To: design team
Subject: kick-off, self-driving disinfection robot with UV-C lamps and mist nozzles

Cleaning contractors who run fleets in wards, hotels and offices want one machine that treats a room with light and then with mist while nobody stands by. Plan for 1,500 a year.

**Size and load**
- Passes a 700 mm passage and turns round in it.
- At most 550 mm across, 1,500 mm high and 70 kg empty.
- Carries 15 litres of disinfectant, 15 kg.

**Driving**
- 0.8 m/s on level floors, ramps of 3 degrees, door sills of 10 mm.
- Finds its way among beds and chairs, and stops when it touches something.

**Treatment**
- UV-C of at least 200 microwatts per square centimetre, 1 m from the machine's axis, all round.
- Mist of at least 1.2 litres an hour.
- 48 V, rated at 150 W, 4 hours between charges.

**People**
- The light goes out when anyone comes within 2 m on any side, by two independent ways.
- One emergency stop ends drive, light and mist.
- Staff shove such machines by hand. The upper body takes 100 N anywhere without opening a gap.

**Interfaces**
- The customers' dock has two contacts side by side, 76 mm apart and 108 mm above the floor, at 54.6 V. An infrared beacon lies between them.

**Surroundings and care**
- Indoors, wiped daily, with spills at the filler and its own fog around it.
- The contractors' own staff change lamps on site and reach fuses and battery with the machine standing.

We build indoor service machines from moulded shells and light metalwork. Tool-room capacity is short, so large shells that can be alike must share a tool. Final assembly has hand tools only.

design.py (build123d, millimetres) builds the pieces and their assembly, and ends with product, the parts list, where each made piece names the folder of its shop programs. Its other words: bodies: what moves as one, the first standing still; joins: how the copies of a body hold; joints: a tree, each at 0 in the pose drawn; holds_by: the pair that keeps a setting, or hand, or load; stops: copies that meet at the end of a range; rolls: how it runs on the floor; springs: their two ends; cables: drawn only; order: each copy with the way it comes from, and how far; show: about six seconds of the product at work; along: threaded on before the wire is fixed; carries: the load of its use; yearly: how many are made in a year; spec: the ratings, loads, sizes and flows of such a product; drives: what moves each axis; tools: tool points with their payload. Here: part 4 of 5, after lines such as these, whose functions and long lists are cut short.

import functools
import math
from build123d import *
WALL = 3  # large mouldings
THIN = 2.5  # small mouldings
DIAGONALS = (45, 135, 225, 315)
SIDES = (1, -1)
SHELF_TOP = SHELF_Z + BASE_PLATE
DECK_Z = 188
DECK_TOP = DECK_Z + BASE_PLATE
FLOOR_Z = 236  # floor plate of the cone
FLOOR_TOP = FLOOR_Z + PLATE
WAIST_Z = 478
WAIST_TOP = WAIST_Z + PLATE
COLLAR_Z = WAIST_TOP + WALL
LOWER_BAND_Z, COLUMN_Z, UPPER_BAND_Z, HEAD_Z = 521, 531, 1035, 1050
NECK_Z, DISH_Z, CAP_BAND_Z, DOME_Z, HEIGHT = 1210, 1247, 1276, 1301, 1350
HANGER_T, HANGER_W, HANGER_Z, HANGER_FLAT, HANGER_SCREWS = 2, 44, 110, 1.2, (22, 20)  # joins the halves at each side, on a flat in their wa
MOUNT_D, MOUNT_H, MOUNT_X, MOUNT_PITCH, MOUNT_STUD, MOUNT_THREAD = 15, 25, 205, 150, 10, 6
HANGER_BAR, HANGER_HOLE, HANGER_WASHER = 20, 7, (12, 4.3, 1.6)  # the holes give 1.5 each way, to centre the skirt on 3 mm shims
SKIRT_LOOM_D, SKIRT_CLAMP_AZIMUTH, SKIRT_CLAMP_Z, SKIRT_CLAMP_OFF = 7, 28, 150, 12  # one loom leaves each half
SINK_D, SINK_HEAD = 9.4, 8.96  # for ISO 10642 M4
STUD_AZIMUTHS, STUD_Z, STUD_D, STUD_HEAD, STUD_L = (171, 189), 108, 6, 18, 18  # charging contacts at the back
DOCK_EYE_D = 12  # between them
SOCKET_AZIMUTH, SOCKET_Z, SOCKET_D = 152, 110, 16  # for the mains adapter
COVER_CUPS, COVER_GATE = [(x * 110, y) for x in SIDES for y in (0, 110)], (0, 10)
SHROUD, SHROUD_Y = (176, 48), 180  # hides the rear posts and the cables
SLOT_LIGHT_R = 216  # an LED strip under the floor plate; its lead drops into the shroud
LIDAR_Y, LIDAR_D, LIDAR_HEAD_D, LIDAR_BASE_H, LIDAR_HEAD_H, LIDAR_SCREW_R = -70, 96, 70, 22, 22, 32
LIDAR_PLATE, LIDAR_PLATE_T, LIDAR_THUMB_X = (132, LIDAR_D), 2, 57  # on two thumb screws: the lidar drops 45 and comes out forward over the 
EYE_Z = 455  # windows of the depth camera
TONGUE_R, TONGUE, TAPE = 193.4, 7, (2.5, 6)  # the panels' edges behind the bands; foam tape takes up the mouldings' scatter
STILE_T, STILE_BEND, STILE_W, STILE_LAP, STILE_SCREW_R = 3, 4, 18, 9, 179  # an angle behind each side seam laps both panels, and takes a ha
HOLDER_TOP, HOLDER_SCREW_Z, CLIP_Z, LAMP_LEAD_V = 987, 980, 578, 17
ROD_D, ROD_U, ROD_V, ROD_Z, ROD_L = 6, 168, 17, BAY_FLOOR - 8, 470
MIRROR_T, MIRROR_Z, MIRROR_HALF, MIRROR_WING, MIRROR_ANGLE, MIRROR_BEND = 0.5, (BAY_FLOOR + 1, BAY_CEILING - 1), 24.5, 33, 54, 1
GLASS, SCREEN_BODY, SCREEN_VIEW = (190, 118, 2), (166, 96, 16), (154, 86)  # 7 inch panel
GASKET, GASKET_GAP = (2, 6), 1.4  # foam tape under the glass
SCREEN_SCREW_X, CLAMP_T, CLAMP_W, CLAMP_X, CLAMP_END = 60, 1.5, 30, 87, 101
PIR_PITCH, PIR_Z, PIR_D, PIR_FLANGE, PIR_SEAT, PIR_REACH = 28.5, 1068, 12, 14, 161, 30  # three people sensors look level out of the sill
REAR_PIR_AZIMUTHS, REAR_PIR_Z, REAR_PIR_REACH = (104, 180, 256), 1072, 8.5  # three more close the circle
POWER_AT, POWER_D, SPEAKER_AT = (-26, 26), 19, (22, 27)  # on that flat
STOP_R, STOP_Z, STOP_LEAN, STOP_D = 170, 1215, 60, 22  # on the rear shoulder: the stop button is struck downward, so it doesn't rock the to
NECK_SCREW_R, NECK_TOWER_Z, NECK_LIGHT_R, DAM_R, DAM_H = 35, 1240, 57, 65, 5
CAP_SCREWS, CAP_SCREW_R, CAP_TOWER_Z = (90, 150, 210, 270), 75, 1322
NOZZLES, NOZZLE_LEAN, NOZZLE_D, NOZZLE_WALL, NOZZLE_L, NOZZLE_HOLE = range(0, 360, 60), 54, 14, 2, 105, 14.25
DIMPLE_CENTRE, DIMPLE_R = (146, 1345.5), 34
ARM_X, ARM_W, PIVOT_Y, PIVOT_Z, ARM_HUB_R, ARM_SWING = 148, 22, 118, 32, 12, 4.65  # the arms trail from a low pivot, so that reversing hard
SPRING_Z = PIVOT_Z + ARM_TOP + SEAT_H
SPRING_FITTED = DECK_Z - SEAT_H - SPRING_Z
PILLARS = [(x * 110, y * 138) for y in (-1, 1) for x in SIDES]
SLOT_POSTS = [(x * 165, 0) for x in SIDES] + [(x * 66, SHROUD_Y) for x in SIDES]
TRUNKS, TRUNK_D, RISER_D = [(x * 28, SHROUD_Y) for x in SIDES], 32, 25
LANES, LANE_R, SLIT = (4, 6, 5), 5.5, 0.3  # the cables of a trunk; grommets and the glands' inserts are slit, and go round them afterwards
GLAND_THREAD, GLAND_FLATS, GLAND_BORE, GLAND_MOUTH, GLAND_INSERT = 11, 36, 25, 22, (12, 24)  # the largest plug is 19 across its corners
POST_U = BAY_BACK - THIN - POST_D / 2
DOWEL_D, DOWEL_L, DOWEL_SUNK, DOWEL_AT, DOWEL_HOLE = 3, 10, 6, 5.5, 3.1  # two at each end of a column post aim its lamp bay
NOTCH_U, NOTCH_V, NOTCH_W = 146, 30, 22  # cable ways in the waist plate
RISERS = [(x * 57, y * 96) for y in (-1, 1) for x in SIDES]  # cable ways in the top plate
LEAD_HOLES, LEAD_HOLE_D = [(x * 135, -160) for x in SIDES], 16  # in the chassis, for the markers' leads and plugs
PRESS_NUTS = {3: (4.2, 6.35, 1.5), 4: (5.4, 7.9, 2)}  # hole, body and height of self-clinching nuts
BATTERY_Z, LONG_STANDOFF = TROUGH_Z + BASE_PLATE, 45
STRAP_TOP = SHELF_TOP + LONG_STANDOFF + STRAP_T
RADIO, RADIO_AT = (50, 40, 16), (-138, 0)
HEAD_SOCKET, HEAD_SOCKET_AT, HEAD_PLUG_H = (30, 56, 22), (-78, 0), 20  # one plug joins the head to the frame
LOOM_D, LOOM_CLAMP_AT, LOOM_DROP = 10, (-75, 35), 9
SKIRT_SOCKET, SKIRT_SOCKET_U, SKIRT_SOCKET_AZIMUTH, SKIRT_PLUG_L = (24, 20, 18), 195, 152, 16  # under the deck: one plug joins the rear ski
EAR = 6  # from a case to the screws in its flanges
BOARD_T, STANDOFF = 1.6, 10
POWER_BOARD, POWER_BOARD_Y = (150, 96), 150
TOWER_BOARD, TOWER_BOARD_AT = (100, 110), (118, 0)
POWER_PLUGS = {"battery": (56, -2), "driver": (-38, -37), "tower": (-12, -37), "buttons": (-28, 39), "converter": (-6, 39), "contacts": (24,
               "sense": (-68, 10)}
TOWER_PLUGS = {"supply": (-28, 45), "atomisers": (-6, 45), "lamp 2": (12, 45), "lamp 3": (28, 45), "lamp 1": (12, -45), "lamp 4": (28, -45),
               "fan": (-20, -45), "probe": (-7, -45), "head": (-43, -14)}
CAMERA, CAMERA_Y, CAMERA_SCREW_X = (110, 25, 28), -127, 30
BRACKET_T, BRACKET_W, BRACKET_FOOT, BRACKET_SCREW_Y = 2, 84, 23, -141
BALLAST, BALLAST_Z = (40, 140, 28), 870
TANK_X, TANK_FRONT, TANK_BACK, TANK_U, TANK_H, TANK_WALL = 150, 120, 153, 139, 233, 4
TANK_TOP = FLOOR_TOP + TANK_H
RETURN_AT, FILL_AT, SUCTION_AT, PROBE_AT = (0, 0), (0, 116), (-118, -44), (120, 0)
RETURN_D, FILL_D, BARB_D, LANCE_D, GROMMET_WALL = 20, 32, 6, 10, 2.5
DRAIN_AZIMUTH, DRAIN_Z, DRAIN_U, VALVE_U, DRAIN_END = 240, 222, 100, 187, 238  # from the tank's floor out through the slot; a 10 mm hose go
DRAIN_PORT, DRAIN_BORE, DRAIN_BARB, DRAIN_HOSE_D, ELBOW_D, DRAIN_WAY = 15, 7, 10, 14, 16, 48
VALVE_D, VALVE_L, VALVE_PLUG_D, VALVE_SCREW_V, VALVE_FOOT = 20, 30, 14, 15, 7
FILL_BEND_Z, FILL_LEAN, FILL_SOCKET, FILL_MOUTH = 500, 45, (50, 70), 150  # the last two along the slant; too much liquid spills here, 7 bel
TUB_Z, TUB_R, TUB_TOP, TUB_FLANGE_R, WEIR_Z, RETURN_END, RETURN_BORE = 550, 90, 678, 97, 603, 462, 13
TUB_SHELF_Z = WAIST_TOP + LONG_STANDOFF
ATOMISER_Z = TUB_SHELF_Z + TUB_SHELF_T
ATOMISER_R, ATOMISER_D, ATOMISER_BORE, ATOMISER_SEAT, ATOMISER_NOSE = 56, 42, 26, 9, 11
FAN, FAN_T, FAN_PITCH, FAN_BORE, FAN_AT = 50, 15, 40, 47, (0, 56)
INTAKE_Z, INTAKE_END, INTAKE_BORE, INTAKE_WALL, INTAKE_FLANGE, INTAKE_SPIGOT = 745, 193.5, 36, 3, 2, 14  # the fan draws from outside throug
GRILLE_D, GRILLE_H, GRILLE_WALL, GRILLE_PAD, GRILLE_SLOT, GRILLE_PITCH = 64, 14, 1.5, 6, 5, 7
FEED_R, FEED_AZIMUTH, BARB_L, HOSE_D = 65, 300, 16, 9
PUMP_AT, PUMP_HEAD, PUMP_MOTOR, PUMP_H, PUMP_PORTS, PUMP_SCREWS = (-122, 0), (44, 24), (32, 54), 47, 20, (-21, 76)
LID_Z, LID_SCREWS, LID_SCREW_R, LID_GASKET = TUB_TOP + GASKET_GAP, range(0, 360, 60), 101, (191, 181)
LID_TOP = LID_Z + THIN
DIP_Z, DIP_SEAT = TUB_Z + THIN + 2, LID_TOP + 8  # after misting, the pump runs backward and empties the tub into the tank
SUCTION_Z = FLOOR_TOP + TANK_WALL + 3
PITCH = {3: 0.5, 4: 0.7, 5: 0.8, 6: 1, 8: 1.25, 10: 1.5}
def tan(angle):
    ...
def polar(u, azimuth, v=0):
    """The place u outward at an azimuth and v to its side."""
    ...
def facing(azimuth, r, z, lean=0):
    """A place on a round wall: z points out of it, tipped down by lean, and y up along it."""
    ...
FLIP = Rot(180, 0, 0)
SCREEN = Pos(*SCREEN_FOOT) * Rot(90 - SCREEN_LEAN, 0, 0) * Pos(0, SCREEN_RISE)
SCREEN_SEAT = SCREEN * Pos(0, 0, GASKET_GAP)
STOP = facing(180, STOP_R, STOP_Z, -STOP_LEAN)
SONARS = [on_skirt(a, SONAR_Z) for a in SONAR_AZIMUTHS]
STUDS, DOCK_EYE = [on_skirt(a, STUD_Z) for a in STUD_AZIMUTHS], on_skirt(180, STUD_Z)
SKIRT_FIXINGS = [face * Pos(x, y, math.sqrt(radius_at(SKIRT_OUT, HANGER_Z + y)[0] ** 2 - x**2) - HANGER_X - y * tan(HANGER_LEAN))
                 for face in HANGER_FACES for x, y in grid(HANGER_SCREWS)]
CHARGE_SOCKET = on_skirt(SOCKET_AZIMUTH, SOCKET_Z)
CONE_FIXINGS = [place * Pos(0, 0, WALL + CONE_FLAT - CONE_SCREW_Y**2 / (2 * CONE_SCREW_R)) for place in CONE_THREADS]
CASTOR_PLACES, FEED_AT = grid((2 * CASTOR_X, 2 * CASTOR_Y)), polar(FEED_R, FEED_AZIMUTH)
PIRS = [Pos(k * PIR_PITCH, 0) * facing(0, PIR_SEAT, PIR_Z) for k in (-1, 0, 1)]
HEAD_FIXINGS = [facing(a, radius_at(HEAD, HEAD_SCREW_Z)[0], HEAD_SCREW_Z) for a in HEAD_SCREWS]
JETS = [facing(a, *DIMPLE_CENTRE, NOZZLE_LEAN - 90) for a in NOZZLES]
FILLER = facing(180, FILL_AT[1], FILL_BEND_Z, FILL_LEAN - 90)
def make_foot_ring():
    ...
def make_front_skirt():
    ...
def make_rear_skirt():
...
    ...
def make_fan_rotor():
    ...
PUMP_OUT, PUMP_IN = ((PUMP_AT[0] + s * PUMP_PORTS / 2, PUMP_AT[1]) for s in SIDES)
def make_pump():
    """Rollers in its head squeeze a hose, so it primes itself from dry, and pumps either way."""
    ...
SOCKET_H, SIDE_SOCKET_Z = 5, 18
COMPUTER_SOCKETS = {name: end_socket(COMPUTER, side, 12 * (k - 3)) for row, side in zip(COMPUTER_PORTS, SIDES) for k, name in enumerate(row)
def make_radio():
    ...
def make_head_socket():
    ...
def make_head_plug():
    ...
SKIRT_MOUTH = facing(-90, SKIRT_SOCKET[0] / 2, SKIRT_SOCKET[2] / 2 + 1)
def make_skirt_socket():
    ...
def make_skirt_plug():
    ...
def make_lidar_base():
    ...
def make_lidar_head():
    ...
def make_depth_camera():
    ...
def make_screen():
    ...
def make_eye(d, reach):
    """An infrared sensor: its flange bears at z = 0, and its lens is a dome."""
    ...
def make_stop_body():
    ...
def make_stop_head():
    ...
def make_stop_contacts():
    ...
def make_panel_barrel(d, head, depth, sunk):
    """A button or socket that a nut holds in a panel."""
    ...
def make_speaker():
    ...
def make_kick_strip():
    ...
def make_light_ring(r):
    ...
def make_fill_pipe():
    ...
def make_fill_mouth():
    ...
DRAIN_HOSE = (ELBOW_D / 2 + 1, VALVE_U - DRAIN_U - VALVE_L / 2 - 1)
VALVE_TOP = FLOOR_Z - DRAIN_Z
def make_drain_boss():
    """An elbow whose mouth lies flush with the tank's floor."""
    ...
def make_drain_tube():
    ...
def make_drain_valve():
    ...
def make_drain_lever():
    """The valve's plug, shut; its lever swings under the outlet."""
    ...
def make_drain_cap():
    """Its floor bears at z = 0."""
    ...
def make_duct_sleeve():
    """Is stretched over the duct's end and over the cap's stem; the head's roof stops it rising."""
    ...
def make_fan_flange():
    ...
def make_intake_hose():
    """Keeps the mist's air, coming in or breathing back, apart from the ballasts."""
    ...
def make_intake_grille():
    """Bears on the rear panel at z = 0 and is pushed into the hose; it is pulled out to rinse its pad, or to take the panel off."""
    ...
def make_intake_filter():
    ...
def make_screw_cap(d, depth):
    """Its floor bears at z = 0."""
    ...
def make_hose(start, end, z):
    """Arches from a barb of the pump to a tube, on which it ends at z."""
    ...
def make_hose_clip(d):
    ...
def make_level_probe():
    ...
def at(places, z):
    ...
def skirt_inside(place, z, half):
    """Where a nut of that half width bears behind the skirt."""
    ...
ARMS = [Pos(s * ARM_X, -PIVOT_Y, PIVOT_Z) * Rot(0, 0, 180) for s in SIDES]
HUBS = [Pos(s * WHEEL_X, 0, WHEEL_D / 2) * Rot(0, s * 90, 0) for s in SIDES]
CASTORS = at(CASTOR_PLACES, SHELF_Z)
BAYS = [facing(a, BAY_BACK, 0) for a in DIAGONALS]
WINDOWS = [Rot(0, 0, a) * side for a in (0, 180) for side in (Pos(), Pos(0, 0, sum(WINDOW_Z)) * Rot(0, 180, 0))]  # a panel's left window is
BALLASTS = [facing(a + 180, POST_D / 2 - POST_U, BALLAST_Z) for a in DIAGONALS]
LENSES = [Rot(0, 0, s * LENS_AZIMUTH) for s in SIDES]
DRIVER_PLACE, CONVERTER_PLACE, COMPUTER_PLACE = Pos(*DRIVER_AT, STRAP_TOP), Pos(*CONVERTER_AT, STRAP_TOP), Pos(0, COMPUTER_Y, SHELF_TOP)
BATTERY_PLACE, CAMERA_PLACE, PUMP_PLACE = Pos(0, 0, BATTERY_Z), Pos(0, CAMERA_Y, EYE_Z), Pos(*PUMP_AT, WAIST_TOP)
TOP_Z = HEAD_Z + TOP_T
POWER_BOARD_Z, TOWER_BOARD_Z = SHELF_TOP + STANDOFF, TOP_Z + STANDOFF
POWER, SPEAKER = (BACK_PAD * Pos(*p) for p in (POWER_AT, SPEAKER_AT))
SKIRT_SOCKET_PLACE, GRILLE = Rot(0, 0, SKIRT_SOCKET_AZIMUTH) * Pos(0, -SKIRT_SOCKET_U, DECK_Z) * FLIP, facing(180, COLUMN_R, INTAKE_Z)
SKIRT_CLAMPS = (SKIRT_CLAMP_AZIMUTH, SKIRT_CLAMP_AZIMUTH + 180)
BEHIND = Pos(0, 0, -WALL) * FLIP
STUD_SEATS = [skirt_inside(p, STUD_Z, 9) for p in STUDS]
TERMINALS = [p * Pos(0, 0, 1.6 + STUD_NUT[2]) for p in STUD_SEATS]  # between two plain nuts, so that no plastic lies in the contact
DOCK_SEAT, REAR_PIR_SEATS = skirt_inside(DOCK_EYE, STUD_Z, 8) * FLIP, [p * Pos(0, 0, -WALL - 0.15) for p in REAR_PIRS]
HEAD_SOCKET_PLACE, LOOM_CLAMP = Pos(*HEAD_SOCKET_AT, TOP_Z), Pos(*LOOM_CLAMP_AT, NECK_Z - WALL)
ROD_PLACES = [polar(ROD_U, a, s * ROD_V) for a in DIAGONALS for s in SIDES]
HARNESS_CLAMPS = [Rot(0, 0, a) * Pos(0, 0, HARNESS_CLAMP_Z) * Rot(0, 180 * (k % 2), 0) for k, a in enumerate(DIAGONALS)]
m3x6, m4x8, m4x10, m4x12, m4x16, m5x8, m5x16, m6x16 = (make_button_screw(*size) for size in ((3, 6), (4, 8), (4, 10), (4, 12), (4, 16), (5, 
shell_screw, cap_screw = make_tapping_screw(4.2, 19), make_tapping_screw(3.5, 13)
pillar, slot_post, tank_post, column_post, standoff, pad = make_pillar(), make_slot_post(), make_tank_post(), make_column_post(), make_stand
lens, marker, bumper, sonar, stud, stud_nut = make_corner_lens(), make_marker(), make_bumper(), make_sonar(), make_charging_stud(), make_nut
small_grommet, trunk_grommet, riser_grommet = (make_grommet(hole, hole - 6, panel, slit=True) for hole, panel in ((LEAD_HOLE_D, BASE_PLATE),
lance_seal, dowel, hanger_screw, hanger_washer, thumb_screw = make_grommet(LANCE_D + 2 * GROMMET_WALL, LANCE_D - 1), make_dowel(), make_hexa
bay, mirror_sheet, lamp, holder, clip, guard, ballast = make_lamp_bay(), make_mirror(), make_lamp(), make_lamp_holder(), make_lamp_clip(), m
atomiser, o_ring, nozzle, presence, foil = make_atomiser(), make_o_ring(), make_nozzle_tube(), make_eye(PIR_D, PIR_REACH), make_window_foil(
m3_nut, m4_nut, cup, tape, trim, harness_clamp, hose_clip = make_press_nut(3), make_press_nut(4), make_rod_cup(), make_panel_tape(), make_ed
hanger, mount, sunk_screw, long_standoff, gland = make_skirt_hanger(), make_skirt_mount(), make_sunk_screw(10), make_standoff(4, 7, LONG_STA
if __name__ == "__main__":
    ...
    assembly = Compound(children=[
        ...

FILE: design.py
        *[p * m4x8 for p in at(STRAP_HOLES, STRAP_TOP + 3) + at(COMPUTER_HOLES, SHELF_TOP + 3) + at(RADIO_HOLES + HEAD_SOCKET_HOLES, TOP_Z + 3) + at(PUMP_HOLES, WAIST_TOP + 3)],  # Case screw
        *[p * standoff for p in at(POWER_BOARD_HOLES, SHELF_TOP) + at(TOWER_BOARD_HOLES, TOP_Z)],  # Standoff
        Pos(0, POWER_BOARD_Y, POWER_BOARD_Z) * make_power_board(),  # Power board-1
        *[p * m3x6 for p in at(POWER_BOARD_HOLES, POWER_BOARD_Z + BOARD_T) + at(TOWER_BOARD_HOLES, TOWER_BOARD_Z + BOARD_T)],  # Board screw
        *[p * small_grommet for p in at(LEAD_HOLES, SHELF_TOP)],  # Small grommet
        make_foot_ring(),  # Foot ring-1
        *[p * lens for p in LENSES],  # Corner lens
        *[p * marker for p in LENSES],  # Marker light
        *[Rot(0, 0, a) * make_kick_strip() for a in (0, 180)],  # Kick strip
        *[Rot(0, 0, a) * bumper for a in (0, 180)],  # Bumper strip
        make_drip_lip(),  # Drip lip-1
        *[p * shell_screw for p in at(FOOT_HOLES, SHELF_TOP)],  # Foot screw
        make_front_skirt(),  # Front skirt-1
        Rot(0, 0, 180) * make_rear_skirt(),  # Rear skirt-1
        *[p * Pos(0, 0, (SINK_HEAD - SINK_D) / 2) * sunk_screw for p in SKIRT_FIXINGS],  # Skirt screw
        *[Rot(0, 0, a) * hanger for a in (0, 180)],  # Skirt hanger
        *[p * mount for p in at(MOUNTS, DECK_Z)],  # Skirt mount
        *[p * FLIP * hanger_washer for p in at(MOUNTS, HANGER_TOP - HANGER_T)],  # Hanger washer
        *[p * FLIP * hanger_screw for p in at(MOUNTS, HANGER_TOP - HANGER_T - HANGER_WASHER[2])],  # Hanger screw
        *[Rot(0, 0, a) * make_skirt_clamp() for a in SKIRT_CLAMPS],  # Skirt clamp
        SKIRT_SOCKET_PLACE * make_skirt_socket(),  # Skirt socket-1
        SKIRT_SOCKET_PLACE * SKIRT_MOUTH * make_skirt_plug(),  # Skirt plug-1
        *[p * FLIP * m4x8 for p in at(SKIRT_SOCKET_HOLES, DECK_Z - 3)],  # Skirt socket screw
        *[p * sonar for p in SONARS],  # Sonar
        *[p * stud for p in STUDS],  # Charging stud
        *[p * make_wide_washer() for p in STUD_SEATS],  # Stud washer
        *[p * Pos(0, 0, z) * stud_nut for z in (-STUD_NUT[2], TERMINAL_T) for p in TERMINALS],  # Stud nut
        *[p * make_ring_terminal() for p in TERMINALS],  # Ring terminal
        DOCK_SEAT * make_eye(DOCK_EYE_D, 7.5),  # Dock receiver-1
        CHARGE_SOCKET * make_panel_barrel(SOCKET_D, 19, 16, 8),  # Charging socket-1
        skirt_inside(CHARGE_SOCKET, SOCKET_Z, 11) * make_nut(SOCKET_D, 19, 3),  # Socket nut-1
        Pos(0, 0, DECK_Z) * make_deck(),  # Deck-1
        *[p * m6x16 for p in at(PILLARS, DECK_TOP)],  # Deck screw
        *[p * slot_post for p in at(SLOT_POSTS, DECK_TOP)],  # Slot post
        *[p * m6x16 for p in [q * FLIP for q in at(SLOT_POSTS, DECK_Z)] + at(SLOT_POSTS, FLOOR_TOP)],  # Slot post screw
        Pos(0, LIDAR_Y, DECK_Z - LIDAR_PLATE_T) * make_lidar_plate(),  # Lidar plate-1
        Pos(0, LIDAR_Y, DECK_Z) * make_lidar_base(),  # Lidar base-1
        Pos(0, LIDAR_Y, DECK_Z + LIDAR_BASE_H) * make_lidar_head(),  # Lidar head-1
        *[Pos(0, LIDAR_Y) * p * FLIP * m4x8 for p in at(LIDAR_HOLES, DECK_Z - LIDAR_PLATE_T)],  # Lidar screw

        *[Pos(0, LIDAR_Y) * p * FLIP * thumb_screw for p in at(LIDAR_PLATE_HOLES, DECK_Z - LIDAR_PLATE_T)],  # Lidar plate screw
        *[p * trunk_grommet for p in at(TRUNKS, DECK_TOP)],  # Trunk grommet
        *[p * gland for p in at(TRUNKS, FLOOR_TOP)],  # Trunk gland
        Pos(*TRUNKS[0], FLOOR_TOP) * make_gland_insert((1, 2)),  # Right gland insert-1
        Pos(*TRUNKS[1], FLOOR_TOP) * make_gland_insert((0, 1, 2)),  # Left gland insert-1
        *[p * FLIP * make_nut(TRUNK_D, GLAND_FLATS, 5) for p in at(TRUNKS, FLOOR_Z)],  # Gland nut
        make_slot_cover(),  # Slot cover-1
        *[p * m4x8 for p in at(COVER_CUPS, DECK_TOP + THIN)],  # Cover screw
        Pos(0, 0, FLOOR_Z) * make_floor_plate(),  # Floor plate-1
        Pos(0, 0, FLOOR_Z - 2) * make_light_ring(SLOT_LIGHT_R),  # Slot light-1
        *[p * tank_post for p in at(TANK_POSTS, FLOOR_TOP)],  # Tank post
        *[p * m6x16 for p in [q * FLIP for q in at(TANK_POSTS, FLOOR_Z)] + at(TANK_POSTS, WAIST_TOP)],  # Tank post screw
        make_tank(),  # Tank-1
        Pos(*PROBE_AT, TANK_TOP) * lance_seal,  # Lance seal-1
        Pos(*SUCTION_AT, TANK_TOP) * make_grommet(BARB_D + 2 * GROMMET_WALL, BARB_D - 0.8),  # Suction seal-1
        Pos(*RETURN_AT, TANK_TOP) * make_grommet(RETURN_D + 2 * GROMMET_WALL, RETURN_D - 1.6),  # Return seal-1
        Pos(*FILL_AT, TANK_TOP) * make_grommet(FILL_D + 2 * GROMMET_WALL, FILL_D - 1),  # Fill seal-1
        DRAIN * make_drain_boss(),  # Drain boss-1
        DRAIN * Pos(0, 0, DRAIN_HOSE[0]) * make_drain_tube(),  # Drain tube-1
        *[DRAIN * Pos(0, 0, z + s * BARB_L / 2) * make_hose_clip(DRAIN_HOSE_D) for z, s in zip(DRAIN_HOSE, SIDES)],  # Drain clip
        VALVE * make_drain_valve(),  # Drain valve-1
        VALVE * make_drain_lever(),  # Drain lever-1
        *[p * m4x10 for p in at(VALVE_HOLES, FLOOR_TOP)],  # Valve screw
        VALVE * Pos(0, 0, DRAIN_END - VALVE_U) * make_drain_cap(),  # Drain cap-1
        Pos(0, 0, WAIST_Z) * make_waist_plate(),  # Waist plate-1
        *[Pos(0, 0, WAIST_Z) * p * trim for p in NOTCHES],  # Edge trim
        make_camera_bracket(),  # Camera bracket-1
        CAMERA_PLACE * make_depth_camera(),  # Depth camera-1
        *[facing(0, -CAMERA_Y - BRACKET_T, EYE_Z) * Pos(s * CAMERA_SCREW_X, 0) * FLIP * m4x8 for s in SIDES],  # Camera screw
        *[p * FLIP * m4x8 for p in at(BRACKET_HOLES, WAIST_Z - BRACKET_T)],  # Bracket screw
        *[Rot(0, 0, a) * Pos(0, -POST_U, WAIST_TOP) * column_post for a in DIAGONALS],  # Column post
        *[p * dowel for p in at(DOWELS, WAIST_TOP + DOWEL_SUNK - DOWEL_L) + at(DOWELS, HEAD_Z - DOWEL_SUNK)],  # Post dowel
        *[p * m6x16 for p in [q * FLIP for q in at(COLUMN_POSTS, WAIST_Z)] + at(COLUMN_POSTS, TOP_Z)],  # Column post screw
        *[p * ballast for p in BALLASTS],  # Ballast
        *[p * Pos(0, s * (BALLAST[1] / 2 + EAR), 2) * m4x8 for p in BALLASTS for s in SIDES],  # Ballast screw
        *[p * harness_clamp for p in HARNESS_CLAMPS],  # Harness clamp
        Pos(0, 0, TUB_SHELF_Z) * make_tub_shelf(),  # Tub shelf-1
        *[p * m4x8 for p in at(TUB_SHELF_HOLES, ATOMISER_Z)],  # Shelf screw
        make_mist_tub(),  # Mist tub-1
        *[Rot(0, 0, a) * Pos(0, -ATOMISER_R, ATOMISER_Z) * atomiser for a in ATOMISERS],  # Atomiser
        *[Pos(*polar(ATOMISER_R, a), TUB_Z + 4.7) * o_ring for a in ATOMISERS],  # Atomiser seal
        *[p * make_insert() for p in at(LID_HOLES, LID_Z)],  # Lid insert
        Pos(0, 0, (TUB_TOP + LID_Z - GASKET[0]) / 2) * make_lid_gasket(),  # Lid gasket-1
        make_mist_lid(),  # Mist lid-1
        *[p * m4x10 for p in at(LID_HOLES, LID_TOP)],  # Lid screw
        Pos(0, 0, LID_TOP) * make_mist_duct(),  # Mist duct-1
        make_duct_sleeve(),  # Duct sleeve-1
        Pos(*FEED_AT, DIP_Z) * make_dip_tube(),  # Dip tube-1
        Pos(*FAN_AT, LID_TOP) * make_fan_frame(),  # Fan frame-1
        Pos(*FAN_AT, LID_TOP) * make_fan_rotor(),  # Fan rotor-1
        Pos(*FAN_AT, LID_TOP + FAN_T) * make_fan_flange(),  # Fan flange-1
        *[p * make_tapping_screw(3.5, 25) for p in at(FAN_HOLES, LID_TOP + FAN_T + INTAKE_FLANGE)],  # Fan screw
        make_intake_hose(),  # Intake hose-1
        GRILLE * make_intake_grille(),  # Intake grille-1
        GRILLE * Pos(0, 0, GRILLE_H - GRILLE_WALL) * make_intake_filter(),  # Intake filter-1
        PUMP_PLACE * make_pump(),  # Feed pump-1
        make_hose(PUMP_OUT, FEED_AT, DIP_SEAT + 1),  # Feed hose-1
        Pos(*SUCTION_AT, SUCTION_Z) * make_suction_tube(),  # Suction tube-1
        make_hose(PUMP_IN, SUCTION_AT, WAIST_TOP + PUMP_H + 1),  # Suction hose-1
        *[p * hose_clip for p in (Pos(*FEED_AT, DIP_SEAT + BARB_L / 2), *at((PUMP_OUT, PUMP_IN, SUCTION_AT), WAIST_TOP + PUMP_H + BARB_L / 2))],  # Hose clip
        Pos(*PROBE_AT, WAIST_TOP) * make_level_probe(),  # Level probe-1
        make_fill_pipe(),  # Fill pipe-1
        FILLER * Pos(0, 0, FILL_SOCKET[0]) * make_fill_mouth(),  # Fill mouth-1
        FILLER * Pos(0, 0, FILL_MOUTH) * make_screw_cap(FILL_D, 12),  # Fill cap-1
        make_filler_collar(),  # Filler collar-1
        make_front_cone(),  # Front cone-1
        Rot(0, 0, 180) * make_rear_cone(),  # Rear cone-1
        *[p * Pos(0, 0, (SINK_HEAD - SINK_D) / 2) * sunk_screw for p in CONE_FIXINGS],  # Cone screw
        make_camera_window(),  # Camera window-1
        make_collar(),  # Collar-1
        *[p * m4x12 for p in at(COLLAR_HOLES, COLLAR_Z + WALL)],  # Collar screw
        *[Rot(0, 0, a) * make_stile() for a in (0, 180)],  # Stile
        *[p * m4x16 for p in at(STILE_FOOT_HOLES, STILE_FOOT_Z + STILE_T)],  # Stile foot screw
        *[p * m4x10 for p in at(STILE_HOLES, TOP_Z)],  # Stile top screw
        make_lower_band(),  # Lower band-1
        *[Rot(0, 0, a) * bay for a in DIAGONALS],  # Lamp bay
        *[p * mirror_sheet for p in BAYS],  # Mirror
        *[p * holder for p in BAYS],  # Lamp holder
        *[p * clip for p in BAYS],  # Lamp clip
        *[p * Pos(0, z, out) * m4x16 for p in BAYS for z, out in ((HOLDER_SCREW_Z, 4), (CLIP_Z, MIRROR_T + 0.6))],  # Bay screw
        *[p * lamp for p in BAYS],  # UV lamp
        *[p * cup for p in at(ROD_PLACES, CUP_Z)],  # Rod cup
        *[p * guard for p in at(ROD_PLACES, ROD_Z)],  # Guard rod
        make_front_panel(),  # Front panel-1
        Rot(0, 0, 180) * make_rear_panel(),  # Rear panel-1
        *[p * foil for p in WINDOWS],  # Window foil
        Rot(0, 0, 180) * make_vent_filter(),  # Vent filter-1
        *[Rot(0, 0, a) * Pos(0, 0, z) * tape for a in (0, 180) for z in (COLUMN_Z - TONGUE / 2, UPPER_BAND_Z + TONGUE / 2)],  # Panel tape
        make_upper_band(),  # Upper band-1
        Pos(0, 0, HEAD_Z) * make_top_plate(),  # Top plate-1
        *[p * riser_grommet for p in at(RISERS, TOP_Z)],  # Riser grommet
        Pos(*TOWER_BOARD_AT, TOWER_BOARD_Z) * make_tower_board(),  # Tower board-1
        Pos(*RADIO_AT, TOP_Z) * make_radio(),  # Radio-1
        HEAD_SOCKET_PLACE * make_head_socket(),  # Head socket-1
        HEAD_SOCKET_PLACE * Pos(0, 0, HEAD_SOCKET[2]) * make_head_plug(),  # Head plug-1
        LOOM_CLAMP * make_loom_clamp(),  # Loom clamp-1
        make_head_shell(),  # Head shell-1
        *[p * m4x10 for p in HEAD_FIXINGS],  # Head screw
        SCREEN * make_screen_gasket(),  # Screen gasket-1
        SCREEN_SEAT * make_screen(),  # Screen-1
        SCREEN * make_screen_clamp(),  # Screen clamp-1
        *[SCREEN * Pos(s * SCREEN_SCREW_X, 0, CLAMP_BACK) * FLIP * m4x8 for s in SIDES],  # Screen screw
        *[p * presence for p in PIRS],  # Presence sensor
        *[p * make_eye(PIR_D, REAR_PIR_REACH) for p in REAR_PIR_SEATS],  # Rear presence sensor
        STOP * make_stop_body(),  # Stop button body-1
        STOP * make_stop_head(),  # Stop button head-1
        STOP * BEHIND * make_nut(STOP_D, 26, 6),  # Stop button nut-1
        STOP * make_stop_contacts(),  # Stop button contacts-1
        POWER * make_panel_barrel(POWER_D, 22, 30, 0.5),  # Power button-1
        POWER * BEHIND * make_nut(POWER_D, 22, 3),  # Power button nut-1
        SPEAKER * Pos(0, 0, -WALL) * make_speaker(),  # Speaker-1
        Pos(0, 0, NECK_Z) * make_light_ring(NECK_LIGHT_R),  # Neck light-1
        make_neck(),  # Neck-1
        *[p * FLIP * cap_screw for p in at([polar(NECK_SCREW_R, a) for a in DIAGONALS], NECK_TOWER_Z - WALL)],  # Neck screw
        make_cap_dish(),  # Cap dish-1
        make_manifold(),  # Manifold-1
        make_cap_band(),  # Cap band-1
        make_cap_dome(),  # Cap dome-1
        *[p * FLIP * cap_screw for p in at([polar(CAP_SCREW_R, a) for a in CAP_SCREWS], CAP_TOWER_Z - THIN)],  # Dome screw
        *[p * Pos(0, 0, 3 - DIMPLE_R - NOZZLE_L) * nozzle for p in JETS],  # Nozzle tube
    ])


# ---------------------------------------------------------------- The product
def made(name, material, finish, **words):
    return {name: {"folder": name.lower().replace(" ", "_"), "material": material, "finish": finish, **words}}


def bought(name, sold_as, material, finish, grams, **words):
    return {name: {"bought": sold_as, "material": material, "finish": finish, "grams": grams, **words}}


def grommet(name, sold_as, grams):
    return bought(name, sold_as, "rubber EPDM", "black rubber", grams)


def standard(sold_as, *names):
    return {name: {"bought": sold_as} for name in names}


def thread(d, start, end, male=False, pitch=None):
    return {"male": male, "d": d, "pitch": pitch or PITCH[d], "from": list(start), "to": list(end)}


def upright(d, z0, z1, male=False, pitch=None):
    return [thread(d, (0, 0, z0), (0, 0, z1), male, pitch)]


def each(name, numbers):
    """Copies by their numbers, or the first so many."""
    return [f"{name}-{k}" for k in (range(1, numbers + 1) if isinstance(numbers, int) else numbers)]


def put(copies, way=None, travel=60):
    step = {"put": [copies] if isinstance(copies, str) else copies}
    return {**step, "from": [round(v, 5) for v in way], "travel": travel} if way else step


def out_of(place, sign=1):
    return tuple(Plane(place).z_dir * sign)


def spot(place, *local):
    return tuple((place * Pos(*local)).position)


def plugged(place, reach=0):
    """The mouth of a socket, or a point before it."""
    return spot(place, 0, 0, SOCKET_H + reach)


def lead(d, *points, start="frame", finish="black rubber"):
    """A cable through points, its corners rounded to a little over three diameters."""
    way = [Vector(*p) for p in points]
    through = [[start, way[0], (way[1] - way[0]).normalized()]]
    for before, here, after in zip(way, way[1:], way[2:]):
        a, b = (here - before).normalized(), (after - here).normalized()
        reach = 3.1 * d * tan(a.get_angle(b) / 2)
        through += [["frame", here - a * reach, a], ["frame", here + b * reach, b]] if reach > 0.01 else []
    through.append(["frame", way[-1], (way[-1] - way[-2]).normalized()])
    return {"d": d, "finish": finish, "through": [[body, [round(v, 2) for v in p], [round(v, 3) for v in w]] for body, p, w in through]}


def power_plug(name, z):
    """From a plug of the power board up to a height."""
    x, y = POWER_PLUGS[name]
    return (x, y + POWER_BOARD_Y, POWER_BOARD_Z + BOARD_T), (x, y + POWER_BOARD_Y, z)


def tower_plug(name, z):
    x, y = (a + b for a, b in zip(TOWER_PLUGS[name], TOWER_BOARD_AT))
    return (x, y, TOWER_BOARD_Z + BOARD_T), (x, y, z)


def computer_port(name, z, y=None):
    """Out of the computer's end and up to a height; then along the lane beside the lidar, to y."""
    mouth = plugged(COMPUTER_PLACE * COMPUTER_SOCKETS[name])
    lane = math.copysign(LANE_X, mouth[0])
    return [mouth, (lane, *mouth[1:]), (lane, mouth[1], z)] + [(lane, y, z)] * (y is not None)


def round_skirt(r, azimuth, z):
    return (*polar(r, azimuth), z)


def through_clamp(azimuth):
    """A skirt's loom rises through its clamp."""
    return [round_skirt(SKIRT_CLAMP_R, azimuth, z) for z in (SKIRT_LOOP_Z, SKIRT_CLAMP_Z + 6)]


def skirt_branch(d, azimuth, *points):
    """A lead that leaves a skirt's loom above its clamp."""
    return lead(d, through_clamp(azimuth)[-1], round_skirt(SKIRT_CLAMP_R, azimuth, SKIRT_CLAMP_Z + 7 + 4 * d), *points)


def from_skirt_socket(y):
    return [spot(SKIRT_SOCKET_PLACE, SKIRT_SOCKET[0] / 2 + x, y, SKIRT_SOCKET[2] / 2 + 1) for x in (0, 16)]


def plug_in(place, reach):
    return plugged(place, reach), plugged(place)


def trunk(side, lane, low, high):
    """From the base through deck, floor plate and waist plate, and up beside a rear post into the head."""
    dx, dy = polar(LANE_R, 120 * lane)
    notch = polar(NOTCH_U + 3, 180 - side * DIAGONALS[0], side * (NOTCH_V + 7 * (lane - 1)))
    base, riser = (side * (TRUNKS[0][0] + dx), SHROUD_Y + dy), (side * (RISERS[2][0] + dx), RISERS[2][1] + dy)
    return (*base, low), (*base, OVER_GLANDS), (*notch, 400), (*notch, WAIST_TOP + 14), (*riser, 538), (*riser, high)


def riser(number, lane, high, low):
    """Down through a grommet of the top plate."""
    (x, y), (dx, dy) = RISERS[number], polar(LANE_R, 120 * lane)
    return (x + math.copysign(1, x) * dx, y + dy, high), (x + math.copysign(1, x) * dx, y + dy, low)


def atomiser_socket(azimuth, reach=0):
    return (*polar(ATOMISER_R + ATOMISER_D / 2 - 1 + SOCKET_H + reach, azimuth), (ATOMISER_Z + TUB_Z) / 2)


def into_head_socket(x, end):
    """Down from an arch and into the head socket's front or rear end."""
    return [spot(HEAD_SOCKET_PLACE, x, end * y, z) for y, z in ((52, ARCH_Z - TOP_Z), (52, 13), (HEAD_SOCKET[1] / 2, 13))]


def branch(d, *points):
    """A lead that leaves the head's loom to the right of its clamp."""
    return lead(d, LOOM_END, spot(Pos(LOOM_END), 3.5 * d, 0), *points)


LANE_X, LANE_END, SKIRT_LOOP_Z, LIGHT_LEAD_Z = 92, 100, 118, FLOOR_Z - 1.7
SOCKETS_Z, OVER_GLANDS, ARCH_Z, LOOM_END = STRAP_TOP + SIDE_SOCKET_Z, 284, 1105, spot(LOOM_CLAMP, 12, 0, -LOOM_DROP)
WHITE, GREY, BLACK, STEEL, METAL = "#f3f5f7 plastic", "#7d8992 plastic", "black plastic", "mild steel S235", "aluminium 6061-T6"
POWDER, ANODISED, SHEET = "dark grey paint", "aluminium", "aluminium 5052-H32"
HUB = "hub servo motor 5.5 inch, 48 V 150 W, 4 N m, 4096 line encoder, Hall sensors"
CASTOR = "twin-wheel plate castor 65, ball-race swivel, height 79, trail 14, plate 60 x 60, holes 46 x 46, 50 kg"
STOP_BUTTON, POWER_BUTTON = "emergency stop switch, mushroom 40, for a 22 hole, latching, 2 NC, 60 V DC", "latching power switch, stainless, for a 19 hole, 60 V DC 5 A"
LIDAR, BLOWER, INLET = "lidar on its own brushless motor, 360 degrees, 20 m, 12 V 3 W", "axial fan with brushless motor, 50 x 50 x 15, 12 V 3.6 W, 30 m3/h, 150 Pa, IP68", "panel socket GX16, 2 poles, 60 V 7 A"
TAP, HEAD_CONNECTOR = "PP plug valve, bore 7, two 10 mm hose barbs, foot tapped M4", "latching connector, 32 poles, 60 V 5 A: socket in a surface housing, and plug"
SKIRT_CONNECTOR = "latching connector, 12 poles, 60 V 5 A: socket in a surface housing, and plug"
GLAND, AIR_FILTER = "cable gland M32 x 1.5, IP67, with a slit insert for leads with plugs", "push-in air filter for 36 mm hose: louvre 64 with a washable open-cell pad"
ABOVE, BELOW, BEFORE, AFT = (0, 0, 1), (0, 0, -1), (0, -1, 0), (0, 1, 0)
HANDS = ("right", "left")
BAY_RISERS = (0, 2, 3, 1)

product = {
    "name": "Disinfection robot with UV-C lamps and mist nozzles",
    "yearly": 1500,
    "pieces": {
        **made("Chassis", STEEL, "black paint"),
        **made("Battery strap", STEEL, POWDER),
        **made("Skirt hanger", STEEL, POWDER),
        **made("Deck", STEEL, POWDER),
        **made("Floor plate", STEEL, POWDER),
        **made("Waist plate", STEEL, POWDER),
        **made("Top plate", SHEET, ANODISED),
        **made("Stile", SHEET, ANODISED),
        **made("Lidar plate", SHEET, ANODISED),
        **made("Tub shelf", SHEET, ANODISED),
        **made("Camera bracket", SHEET, ANODISED),
        **made("Screen clamp", SHEET, ANODISED),
        **made("Mirror", "aluminium 1050-H14", "polished aluminium"),
        **made("Axle cap", STEEL, "zinc steel"),
        **made("Cross beam", STEEL, "zinc steel"),
        **made("Swing arm", METAL, ANODISED),
        **made("Pivot block", METAL, ANODISED),
        **made("Pivot pin", "stainless steel 303", "stainless steel"),
        **made("Spring seat", METAL, ANODISED),
        **made("Spring", "spring steel", "zinc steel"),
        **made("Pillar", "free-cutting steel 11SMnPb30", "zinc steel"),
        **made("Slot post", "free-cutting steel 11SMnPb30", "black paint"),
        **made("Tank post", "free-cutting steel 11SMnPb30", "zinc steel"),
        **made("Column post", METAL, ANODISED),
        **made("Guard rod", "stainless steel 304", "stainless steel"),
        **made("Charging stud", "brass C360", "nickel", threads=upright(STUD_D, -STUD_L, -3, True)),
        **made("Foot ring", "ABS", "#a4b0b9 plastic"),
        **made("Corner lens", "PC", "#b01824 plastic"),
        **made("Front skirt", "ABS", WHITE),
        **made("Rear skirt", "ABS", WHITE),
        **made("Slot cover", "ABS", "#1850f5 plastic"),
        **made("Front cone", "ABS", "#8aabc4 paint"),
        **made("Rear cone", "ABS", "#8aabc4 paint"),
        **made("Camera window", "PC", "#787a80 plastic"),
        **made("Collar", "ABS", WHITE),
        **made("Lower band", "ABS", GREY),
        **made("Upper band", "ABS", GREY),
        **made("Front panel", "ABS", "#f3f5f7 paint"),
        **made("Rear panel", "ABS", "#f3f5f7 paint"),
        **made("Lamp bay", "ABS", "#c4f6fb paint"),
        **made("Head shell", "ABS", WHITE),
        **made("Neck", "PC", "#4c9cff plastic"),
        **made("Cap dish", "ABS", WHITE),
        **made("Cap band", "ABS", GREY),
        **made("Cap dome", "ABS", WHITE),
        **made("Manifold", "ABS", WHITE),
        **made("Nozzle tube", "ABS", GREY),
        **made("Mist duct", "PP", "light grey plastic"),
        **made("Dip tube", "PP", "light grey plastic"),
        **made("Suction tube", "PP", "light grey plastic"),
        **made("Mist tub", "PP", "light grey plastic"),
        **made("Mist lid", "PP", "light grey plastic"),
        **made("Tank", "HDPE", "#e8e6da plastic"),
        **made("Foam pad", "foam", "black rubber"),
        **made("Lid gasket", "foam", "black rubber"),  # closed-cell EPDM
        **made("Power board", "FR4", "green"),
        **made("Tower board", "FR4", "green"),
        **bought("Hub stator", HUB, "steel", "zinc steel", 1400),
        **bought("Hub rotor", HUB, "aluminium", "black paint", 1150),
        **bought("Hub tyre", HUB, "polyurethane", "black rubber", 270),
        **bought("Hub bearing", HUB, "steel", "steel", 40),
        **bought("Castor stem", CASTOR, "zinc steel", "zinc steel", 110),
        **bought("Castor fork", CASTOR, "pa6", BLACK, 40),
        **bought("Castor wheel", CASTOR, "pa6", BLACK, 38),
        **bought("Bush", "flanged plain bush 12 x 14 x 9, flange 20, plastic", "filled pa6 with solid lubricant", "dark grey plastic", 0.8),
        **bought("Circlip", "shaft circlip DIN 471 12 x 1, groove 11.5 x 1.1", "spring steel", "blackened steel", 0.5),
        **bought("Stop screw", "shoulder screw 10 x 55, M8, ISO 7379, 12.9", "alloy steel 12.9", "blackened steel", 48, threads=upright(8, -2.8, -13, True)),
        **bought("Buffer", "rubber washer 9.7 x 20 x 3", "rubber NR", "black rubber", 0.8),
        **bought("Stud washer", "wide washer 6.4 x 18 x 1.6, ISO 7093", "stainless steel 304", "stainless steel", 2.8),
        **bought("Hanger washer", "heavy washer 4.3 x 12 x 1.6, DIN 7349", "stainless steel 304", "stainless steel", 1.2),
        **bought("Lidar plate screw", "knurled thumb screw M4 x 8, with collar, head 16 x 9.5", "stainless steel 303", "stainless steel", 8, threads=upright(4, 0, -8, True)),

        **bought("Standoff", "hexagon standoff M3 x 10, male-female, 5.5 across flats, brass", "brass", "brass", 2,
            threads=upright(3, STANDOFF - 6, STANDOFF) + upright(3, 0, -6, True)),
        **bought("Long standoff", "hexagon standoff M4 x 45, male-female, 7 across flats, stainless", "stainless steel 303", "stainless steel", 15,
            threads=upright(4, LONG_STANDOFF - 8, LONG_STANDOFF) + upright(4, 0, -6, True)),
        **bought("Skirt mount", "anti-vibration bobbin 15 x 25, M4 male-female, 45 Shore A", "rubber NR", "black rubber", 9.6,
            threads=upright(4, -MOUNT_H, MOUNT_THREAD - MOUNT_H) + upright(4, 0, MOUNT_STUD, True)),
        **bought("Ring terminal", "insulated crimp ring terminal M6, 1.5 mm2", "copper", "nickel", 1),
        **bought("Trunk gland", GLAND, "pa6", BLACK, 24, threads=upright(TRUNK_D, 0, -GLAND_THREAD, True, 1.5)),
        **grommet("Right gland insert", GLAND, 6),
        **grommet("Left gland insert", GLAND, 6),
        **bought("Gland nut", "lock nut M32 x 1.5 for a cable gland", "pa6", BLACK, 2, threads=upright(TRUNK_D, 0, 5, pitch=1.5)),
        **grommet("Small grommet", "slit rubber grommet for a 16 mm hole, 16 x 10, 6 mm panel", 2),
        **grommet("Trunk grommet", "slit rubber grommet for a 32 mm hole, 32 x 26, 6 mm panel", 4),
        **grommet("Riser grommet", "slit rubber grommet for a 25 mm hole, 25 x 19, 3 mm panel", 3),
        **grommet("Lance seal", "tank grommet for 10 mm pipe, 4 mm wall", 2),
        **grommet("Suction seal", "tank grommet for 6 mm pipe, 4 mm wall", 1),
        **grommet("Return seal", "tank grommet for 20 mm pipe, 4 mm wall", 3),
        **grommet("Fill seal", "tank grommet for 32 mm pipe, 4 mm wall", 4),
        **grommet("Duct sleeve", "push-fit rubber reducing sleeve 50 to 46", 16),
        **bought("Rod cup", "blind silicone grommet for a 10 mm hole, 6 mm rod, 2.5 mm panel", "silicone", "#e8e8e8 plastic", 0.7),
        **bought("Edge trim", "self-adhesive edge trim for 4 mm plate", "rubber EPDM", "black rubber", 0.5),
        **bought("Harness clamp", "self-adhesive cable clamp 18", "pa6", WHITE, 1.5),
        **bought("Loom clamp", "self-adhesive cable clamp 10", "pa6", WHITE, 2),
        **bought("Skirt clamp", "self-adhesive cable clamp 7", "pa6", WHITE, 1),
        **bought("Drip lip", "self-adhesive lip seal 4.5 x 10, 1500 long, translucent", "silicone", "#7fa8f8 plastic", 23),
        **bought("Vent filter", "self-adhesive open-cell filter mat 75 x 92 x 3", "foam", "black rubber", 1),
        **bought("Filler collar", "self-adhesive pipe sealing collar for 32 mm pipe", "rubber EPDM", "black rubber", 5),
        **bought("Window foil", "self-adhesive aluminium foil tape 0.1 x 20", "aluminium", "polished aluminium", 6, flexible=True),
        **bought("Panel tape", "self-adhesive foam tape 2.5 x 6", "foam", "black rubber", 1),
        **bought("Screen gasket", "self-adhesive closed-cell foam tape 2 x 6", "foam", "black rubber", 1),
        **bought("Press nut", "knurled self-clinching nut M4 for a 5.4 hole", "zinc steel", "zinc steel", 0.7, threads=upright(4, -1.4, PRESS_NUTS[4][2])),
        **bought("Small press nut", "knurled self-clinching nut M3 for a 4.2 hole", "zinc steel", "zinc steel", 0.4, threads=upright(3, -1.4, PRESS_NUTS[3][2])),
        **bought("Atomiser seal", "ORING 22x2.5", "rubber EPDM", "black rubber", 0.5),
        **bought("Battery", "lithium-ion battery pack 48 V 20 Ah, with protection board, thermistor and data port", "plastic", "#2a4f9a plastic", 5500),
        **bought("Wheel driver", "dual servo driver 48 V, 2 x 15 A, CAN, with soft start; starts disabled, and shorts the windings when off", "aluminium", "black paint", 420),
        **bought("Converter", "DC-DC converter 48 V to 12 V 8 A", "aluminium", ANODISED, 290),
        **bought("Computer", "fanless navigation computer 12 V 15 W, with inertial unit, CAN and Wi-Fi", "aluminium", "dark grey paint", 680),
        **bought("Radio", "long-range radio modem 868 MHz with aerial, 12 V 1 W", "aluminium", "black paint", 80),
        **bought("Lidar base", LIDAR, "plastic", BLACK, 130, threads=[thread(4, (*p, 0), (*p, 8)) for p in LIDAR_HOLES]),
        **bought("Lidar head", LIDAR, "plastic", BLACK, 90),
        **bought("Sonar", "ultrasonic range sensor, two transducers 16 mm, 5 V", "plastic", BLACK, 14),
        **bought("Presence sensor", "passive infrared presence sensor 12 x 30, 120 degrees, 7 m, 5 V, output high while nobody is there", "plastic", BLACK, 4),
        **bought("Rear presence sensor", "passive infrared presence sensor 12 x 8.5, 120 degrees, 7 m, 5 V, output high while nobody is there", "plastic", BLACK, 2),
        **bought("Dock receiver", "infrared sensor for a docking beacon, 12 mm, 5 V", "plastic", BLACK, 2),
        **bought("Head socket", HEAD_CONNECTOR, "pbt", BLACK, 35),
        **bought("Head plug", HEAD_CONNECTOR, "pbt", BLACK, 30),
        **bought("Skirt socket", SKIRT_CONNECTOR, "pbt", BLACK, 12),
        **bought("Skirt plug", SKIRT_CONNECTOR, "pbt", BLACK, 8),
        **bought("Depth camera", "stereo depth camera, USB, 5 V 2 W", "aluminium", "black paint", 110,
            threads=[thread(4, (s * CAMERA_SCREW_X, 0, 0), (s * CAMERA_SCREW_X, -8, 0)) for s in SIDES]),
        **bought("Screen", "touch display module 7 inch, 1024 x 600, with Android computer and audio amplifier, 12 V 6 W", "glass", "#0b0e12 plastic", 420,
            threads=[thread(4, (s * SCREEN_SCREW_X, 0, -SCREEN_BODY[2]), (s * SCREEN_SCREW_X, 0, 8 - SCREEN_BODY[2])) for s in SIDES]),
        **bought("Speaker", "flat voice speaker 40, 4 ohm, 2 W", "zinc steel", "zinc steel", 11),
        **bought("Bumper strip", "pressure-sensitive safety edge 4.5 x 10, 750 long, self-adhesive", "rubber EPDM", "black rubber", 38),
        **bought("Kick strip", "rubber trim 6.5 x 14, 700 long, self-adhesive", "rubber EPDM", "black rubber", 58),
        **bought("Marker light", "LED strip 12 V 1 W, 90 long, self-adhesive", "plastic", WHITE, 3),
        **bought("Slot light", "LED strip blue 12 V 6 W, side-bending, self-adhesive", "plastic", "#3a78ff plastic", 30),
        **bought("Neck light", "LED ring blue 12 V 2 W, self-adhesive", "plastic", "#3a78ff plastic", 9),
        **bought("Stop button body", STOP_BUTTON, "pa6", "yellow plastic", 14, threads=upright(STOP_D, -13, -0.5, True, 1.5)),
        **bought("Stop button head", STOP_BUTTON, "pa6", "red plastic", 14),
        **bought("Stop button nut", STOP_BUTTON, "pa6", GREY, 4, threads=upright(STOP_D, 0, 6, pitch=1.5)),
        **bought("Stop button contacts", STOP_BUTTON, "pa6", GREY, 28),
        **bought("Power button", POWER_BUTTON, "stainless steel 304", "stainless steel", 25, threads=upright(POWER_D, 0, -16, True, 1)),
        **bought("Power button nut", POWER_BUTTON, "nickel brass", "nickel", 4, threads=upright(POWER_D, 0, 3, pitch=1)),
        **bought("Charging socket", INLET, "zinc", "nickel", 12, threads=upright(SOCKET_D, 0, -12, True, 1)),
        **bought("Socket nut", INLET, "nickel brass", "nickel", 3, threads=upright(SOCKET_D, 0, 3, pitch=1)),
        **bought("UV lamp", "UV-C lamp 36 W, twin tube, 2G11, 415 long", "glass", "#dcfbff plastic", 105),
        **bought("Lamp holder", "lamp holder 2G11 with shroud", "pbt", "#2a62c4 plastic", 28),
        **bought("Lamp clip", "spring clip for 2G11 twin tubes", "stainless spring steel 301", "stainless steel", 5, flexible=True),
        **bought("Ballast", "electronic ballast 48 V DC for a 36 W lamp, potted, IP67, with sealed plugs", "aluminium", ANODISED, 240),
        **bought("Atomiser", "ultrasonic atomiser 1.7 MHz, 48 V 20 W, 0.25 litres an hour, with dry-run cut-out", "pp", BLACK, 75),
        **bought("Feed pump", "peristaltic pump 12 V 4 W, self-priming to 2 m, 0.1 litres a minute, with run and direction inputs", "pp", BLACK, 170),
        **bought("Fan frame", BLOWER, "pbt, glass-filled", BLACK, 16),
        **bought("Fan rotor", BLOWER, "pbt, glass-filled", "dark grey plastic", 11),
        **bought("Fan flange", "duct flange for a 50 mm fan and 36 mm hose", "pp", BLACK, 5),
        **bought("Intake hose", "silicone elbow hose 36 x 42, 90 degrees, legs 42 and 138", "silicone", "#e8e8e8 plastic", 70),
        **bought("Intake grille", AIR_FILTER, "pp", GREY, 11),
        **bought("Intake filter", AIR_FILTER, "foam", "black rubber", 0.6),
        **bought("Level probe", "capacitive level sensor 10 x 220, 5 V", "pp", BLACK, 30),
        **bought("Feed hose", "silicone hose 5 x 9", "silicone", "#e8e8e8 plastic", 12),
        **bought("Suction hose", "silicone hose 5 x 9", "silicone", "#e8e8e8 plastic", 6),
        **bought("Hose clip", "spring band hose clip 9", "stainless spring steel 301", "stainless steel", 1),
        **bought("Fill pipe", "PP pipe bend 32, 45 degrees, with a threaded socket", "pp", "light grey plastic", 22,
            threads=[thread(FILL_D, *(spot(FILLER, 0, 0, z) for z in FILL_SOCKET), pitch=2)]),
        **bought("Fill mouth", "PP pipe nipple 32 x 100, threaded at both ends", "pp", "light grey plastic", 17,
            threads=upright(FILL_D, 0, 22, True, 2) + upright(FILL_D, 86, 100, True, 2)),
        **bought("Fill cap", "vented screw cap M32 x 2", "pp", GREY, 7, threads=upright(FILL_D, -12, 0, pitch=2)),
        **bought("Drain boss", "spin-weld tank elbow with a 10 mm hose barb", "HDPE", "#e8e6da plastic", 5),
        **bought("Drain tube", "silicone hose 9 x 14", "silicone", "#e8e8e8 plastic", 7),
        **bought("Drain clip", "spring band hose clip 14", "stainless spring steel 301", "stainless steel", 2),
        **bought("Drain valve", TAP, "pp", BLACK, 14,
            threads=[thread(4, (s * VALVE_SCREW_V, VALVE_TOP, 0), (s * VALVE_SCREW_V, VALVE_TOP - VALVE_FOOT, 0)) for s in SIDES]),
        **bought("Drain lever", TAP, "pp", BLACK, 5),
        **grommet("Drain cap", "push-on rubber cap for a 10 mm barb", 1),
        # Screws in metal have a nylon locking patch, pipe threads PTFE tape
        **standard("ISO7380 M3x6 A2", "Board screw"),
        **standard("ISO7380 M4x10 A2", "Head screw", "Lid screw", "Valve screw", "Stile top screw"),
        **standard("ISO7380 M4x12 A2", "Collar screw"),
        **standard("ISO7380 M4x16 A2", "Bay screw", "Stile foot screw"),
        **standard("ISO7380 M4x8 A2", "Case screw", "Cover screw", "Camera screw", "Bracket screw", "Ballast screw", "Screen screw", "Strap screw",
            "Lidar screw", "Shelf screw", "Skirt socket screw"),
        **standard("ISO4017 M4x8 A2", "Hanger screw"),
        **standard("ISO10642 M4x10 A2", "Skirt screw", "Cone screw"),
        **standard("INSERT M4x8", "Lid insert"),
        **standard("ISO7380 M5x8 A2", "Castor screw"),
        **standard("ISO7380 M5x16 A2", "Block screw"),
        **standard("ISO7380 M6x16 A2", "Pillar screw", "Deck screw", "Slot post screw", "Tank post screw", "Column post screw"),
        **standard("ISO4762 M6x25", "Axle screw", "Beam screw"),
        **standard("ISO2338 3x10", "Post dowel"),
        **standard("ISO4762 M4x35", "Lower seat screw", "Upper seat screw"),
        **standard("TAPPING 4.2x19 A2", "Foot screw"),
        **standard("TAPPING 3.5x13 A2", "Neck screw", "Dome screw"),
        **standard("TAPPING 3.5x25 A2", "Fan screw"),
        **standard("ISO4026 M4x6", "Set screw"),
        **standard("ISO7089 M10", "Stop washer"),
        **standard("ISO4035 M6", "Stud nut"),
        **standard("ISO4035 M8", "Stop screw nut"),  # jams the screw in the chassis' thread
    },
    "bodies": {
        "frame": ["Chassis-1"],
        "axle": ["Cross beam-1", *(copy for name in ("Swing arm", "Axle cap", "Hub stator", "Spring seat", "Lower seat screw") for copy in each(name, 2)),
            *(copy for name in ("Bush", "Axle screw", "Beam screw") for copy in each(name, 4))],
        **{f"{hand} wheel": [f"Hub rotor-{k}", f"Hub tyre-{k}", *each("Hub bearing", (2 * k - 1, 2 * k))] for k, hand in enumerate(HANDS, 1)},
        **{f"castor {k}": [f"Castor fork-{k}"] for k in range(1, 5)},
        **{f"castor wheel {k}": [f"Castor wheel-{k}"] for k in range(1, 9)},
        "lidar": ["Lidar head-1"], "fan": ["Fan rotor-1"], "stop button": ["Stop button head-1"], "drain valve": ["Drain lever-1"],
    },
    "joins": [
        *[[f"Bush-{k}", f"Swing arm-{(k + 1) // 2}", "press"] for k in range(1, 5)],
        *[[f"Buffer-{k}", f"Stop screw-{2 - k % 2}", "press"] for k in range(1, 7)],
        *[[f"Circlip-{k}", f"Pivot pin-{k}", "snap"] for k in (1, 2)],
        *[join for k in (1, 2) for join in ([f"Corner lens-{k}", "Foot ring-1", "glue"], [f"Marker light-{k}", f"Corner lens-{k}", "glue"],
            [f"Kick strip-{k}", "Foot ring-1", "glue"], [f"Bumper strip-{k}", "Slot cover-1", "glue"])],
        *[[sonar, "Front skirt-1", "glue"] for sonar in each("Sonar", 3)], ["Sonar-4", "Rear skirt-1", "glue"], ["Dock receiver-1", "Rear skirt-1", "glue"],
        *[[sensor, "Head shell-1", "glue"] for sensor in each("Presence sensor", 3) + each("Rear presence sensor", 3)],
        ["Upper band-1", "Head shell-1", "glue"], ["Loom clamp-1", "Head shell-1", "glue"], ["Filler collar-1", "Rear panel-1", "glue"],
        ["Skirt clamp-1", "Front skirt-1", "glue"], ["Skirt clamp-2", "Rear skirt-1", "glue"], ["Drip lip-1", "Slot cover-1", "glue"], ["Vent filter-1", "Rear panel-1", "glue"],
        *[[f"Post dowel-{k + 1}", f"Column post-{k % 8 // 2 + 1}", "press"] for k in range(16)],
        *[[f"Foam pad-{k}", "Battery strap-1" if k < 3 else "Waist plate-1", "glue"] for k in range(1, 5)],
        ["Slot light-1", "Floor plate-1", "glue"], ["Neck light-1", "Head shell-1", "glue"], ["Speaker-1", "Head shell-1", "glue"],
        ["Camera window-1", "Front cone-1", "glue"], ["Lower band-1", "Collar-1", "glue"], ["Manifold-1", "Cap dish-1", "glue"], ["Cap band-1", "Cap dish-1", "glue"],
        *[[f"Press nut-{k}", sheet, "press"] for k, sheet in enumerate(["Battery strap-1"] * 8 + ["Top plate-1"] * 12 + ["Skirt hanger-1"] * 4 + ["Skirt hanger-2"] * 4 + each("Stile", 2), 1)],
        *[[nut, "Top plate-1", "press"] for nut in each("Small press nut", 4)], *[[insert, "Mist tub-1", "press"] for insert in each("Lid insert", 6)],
        *[[trim, "Waist plate-1", "glue"] for trim in each("Edge trim", 2)], *[[f"Harness clamp-{k}", f"Column post-{k}", "glue"] for k in range(1, 5)],
        *[[f"Panel tape-{k}", "Front panel-1" if k < 3 else "Rear panel-1", "glue"] for k in range(1, 5)], ["Screen gasket-1", "Head shell-1", "glue"],
        *[[f"Window foil-{k}", "Front panel-1" if k < 3 else "Rear panel-1", "glue"] for k in range(1, 5)],
        ["Mist duct-1", "Mist lid-1", "weld"], ["Dip tube-1", "Mist lid-1", "weld"],  # socket fusion
        ["Drain boss-1", "Tank-1", "weld"],  # spun in
        ["Suction tube-1", "Suction seal-1", "press"], ["Level probe-1", "Lance seal-1", "press"],
        ["Fill pipe-1", "Fill seal-1", "press"], ["Mist tub-1", "Return seal-1", "press"],
        ["Duct sleeve-1", "Mist duct-1", "press"], ["Intake hose-1", "Fan flange-1", "press"], ["Intake hose-1", "Intake grille-1", "press"], ["Intake filter-1", "Intake grille-1", "press"],
        ["Feed hose-1", "Feed pump-1", "press"], ["Feed hose-1", "Dip tube-1", "press"], *[[clip, "Feed hose-1", "clamp"] for clip in each("Hose clip", 2)],
        ["Suction hose-1", "Feed pump-1", "press"], ["Suction hose-1", "Suction tube-1", "press"], *[[clip, "Suction hose-1", "clamp"] for clip in each("Hose clip", (3, 4))],
        ["Drain tube-1", "Drain boss-1", "press"], ["Drain tube-1", "Drain valve-1", "press"], *[[clip, "Drain tube-1", "clamp"] for clip in each("Drain clip", 2)],
        ["Drain cap-1", "Drain valve-1", "press"],
        *[[f"UV lamp-{k}", f"Lamp clip-{k}", "clamp"] for k in range(1, 5)], *[[f"Guard rod-{k}", f"Rod cup-{k}", "press"] for k in range(1, 9)],
        *[[tube, shell, "glue"] for tube in each("Nozzle tube", 6) for shell in ("Manifold-1", "Cap dome-1")],  # cemented: the cap is changed whole
    ],
    "joints": [
        {"name": "axle", "type": "hinge", "on": "frame", "moves": "axle", "at": spot(ARMS[0]), "axis": [1, 0, 0], "range": [-ARM_SWING, ARM_SWING]},
        *[{"name": f"{hand} wheel", "type": "hinge", "on": "axle", "moves": f"{hand} wheel", "at": spot(place), "axis": [1, 0, 0]} for hand, place in zip(HANDS, HUBS)],
        *[{"name": f"castor {k}", "type": "hinge", "on": "frame", "moves": f"castor {k}", "at": spot(place), "axis": ABOVE} for k, place in enumerate(CASTORS, 1)],
        *[{"name": f"castor wheel {k + 1}", "type": "hinge", "on": f"castor {k // 2 + 1}", "moves": f"castor wheel {k + 1}", "at": spot(CASTORS[k // 2], *CASTOR_AXLE),
            "axis": [1, 0, 0]} for k in range(8)],
        {"name": "lidar", "type": "hinge", "on": "frame", "moves": "lidar", "at": [0, LIDAR_Y, DECK_Z + LIDAR_BASE_H + 4], "axis": ABOVE},
        {"name": "fan", "type": "hinge", "on": "frame", "moves": "fan", "at": [*FAN_AT, LID_TOP + 6], "axis": ABOVE},
        {"name": "stop button", "type": "slide", "on": "frame", "moves": "stop button", "at": spot(STOP, 0, 0, 39), "axis": out_of(STOP, -1), "range": [0, 5]},
        {"name": "drain valve", "type": "hinge", "on": "frame", "moves": "drain valve", "at": spot(VALVE), "axis": ABOVE, "range": [0, 90],
            "holds_by": ["Drain valve-1", "Drain lever-1"]},
    ],
    "stops": [{"joint": "axle", "at": way * ARM_SWING, "between": [f"Swing arm-{k}", f"Buffer-{k + 1 - way}"]} for k in (1, 2) for way in SIDES],
    "springs": [{"copy": f"Spring-{k}", "from": ["axle", [*p, SPRING_Z]], "to": ["frame", [*p, SPRING_Z + SPRING_FITTED]]} for k, p in enumerate(SPRING_PLACES, 1)],
    "drives": [
        *[{"joint": f"{hand} wheel", "by": [f"Hub stator-{k}", f"Hub rotor-{k}"], "rated": 4, "peak": 12, "speed": 655, "brake": False} for k,
            hand in enumerate(HANDS, 1)],  # 0.8 m/s
        {"joint": "lidar", "by": ["Lidar base-1", "Lidar head-1"], "rated": 0.005, "peak": 0.015, "speed": 3600, "brake": False},
        {"joint": "fan", "by": ["Fan frame-1", "Fan rotor-1"], "rated": 0.002, "peak": 0.004, "speed": 60000, "brake": False},
    ],
    "tools": [{"on": "Tank-1", "at": [0, 0, FLOOR_TOP + TANK_H / 2], "payload_kg": 15}],  # the rated load
    "rolls": {"along": BEFORE, "wheels": [[f"{hand} wheel", f"Hub tyre-{k}"] for k,
        hand in enumerate(HANDS, 1)] + [[f"castor wheel {k}", f"Castor wheel-{k}"] for k in range(1, 9)]},
    "carries": [{"on": ["Floor plate-1"], "newtons": 150}],
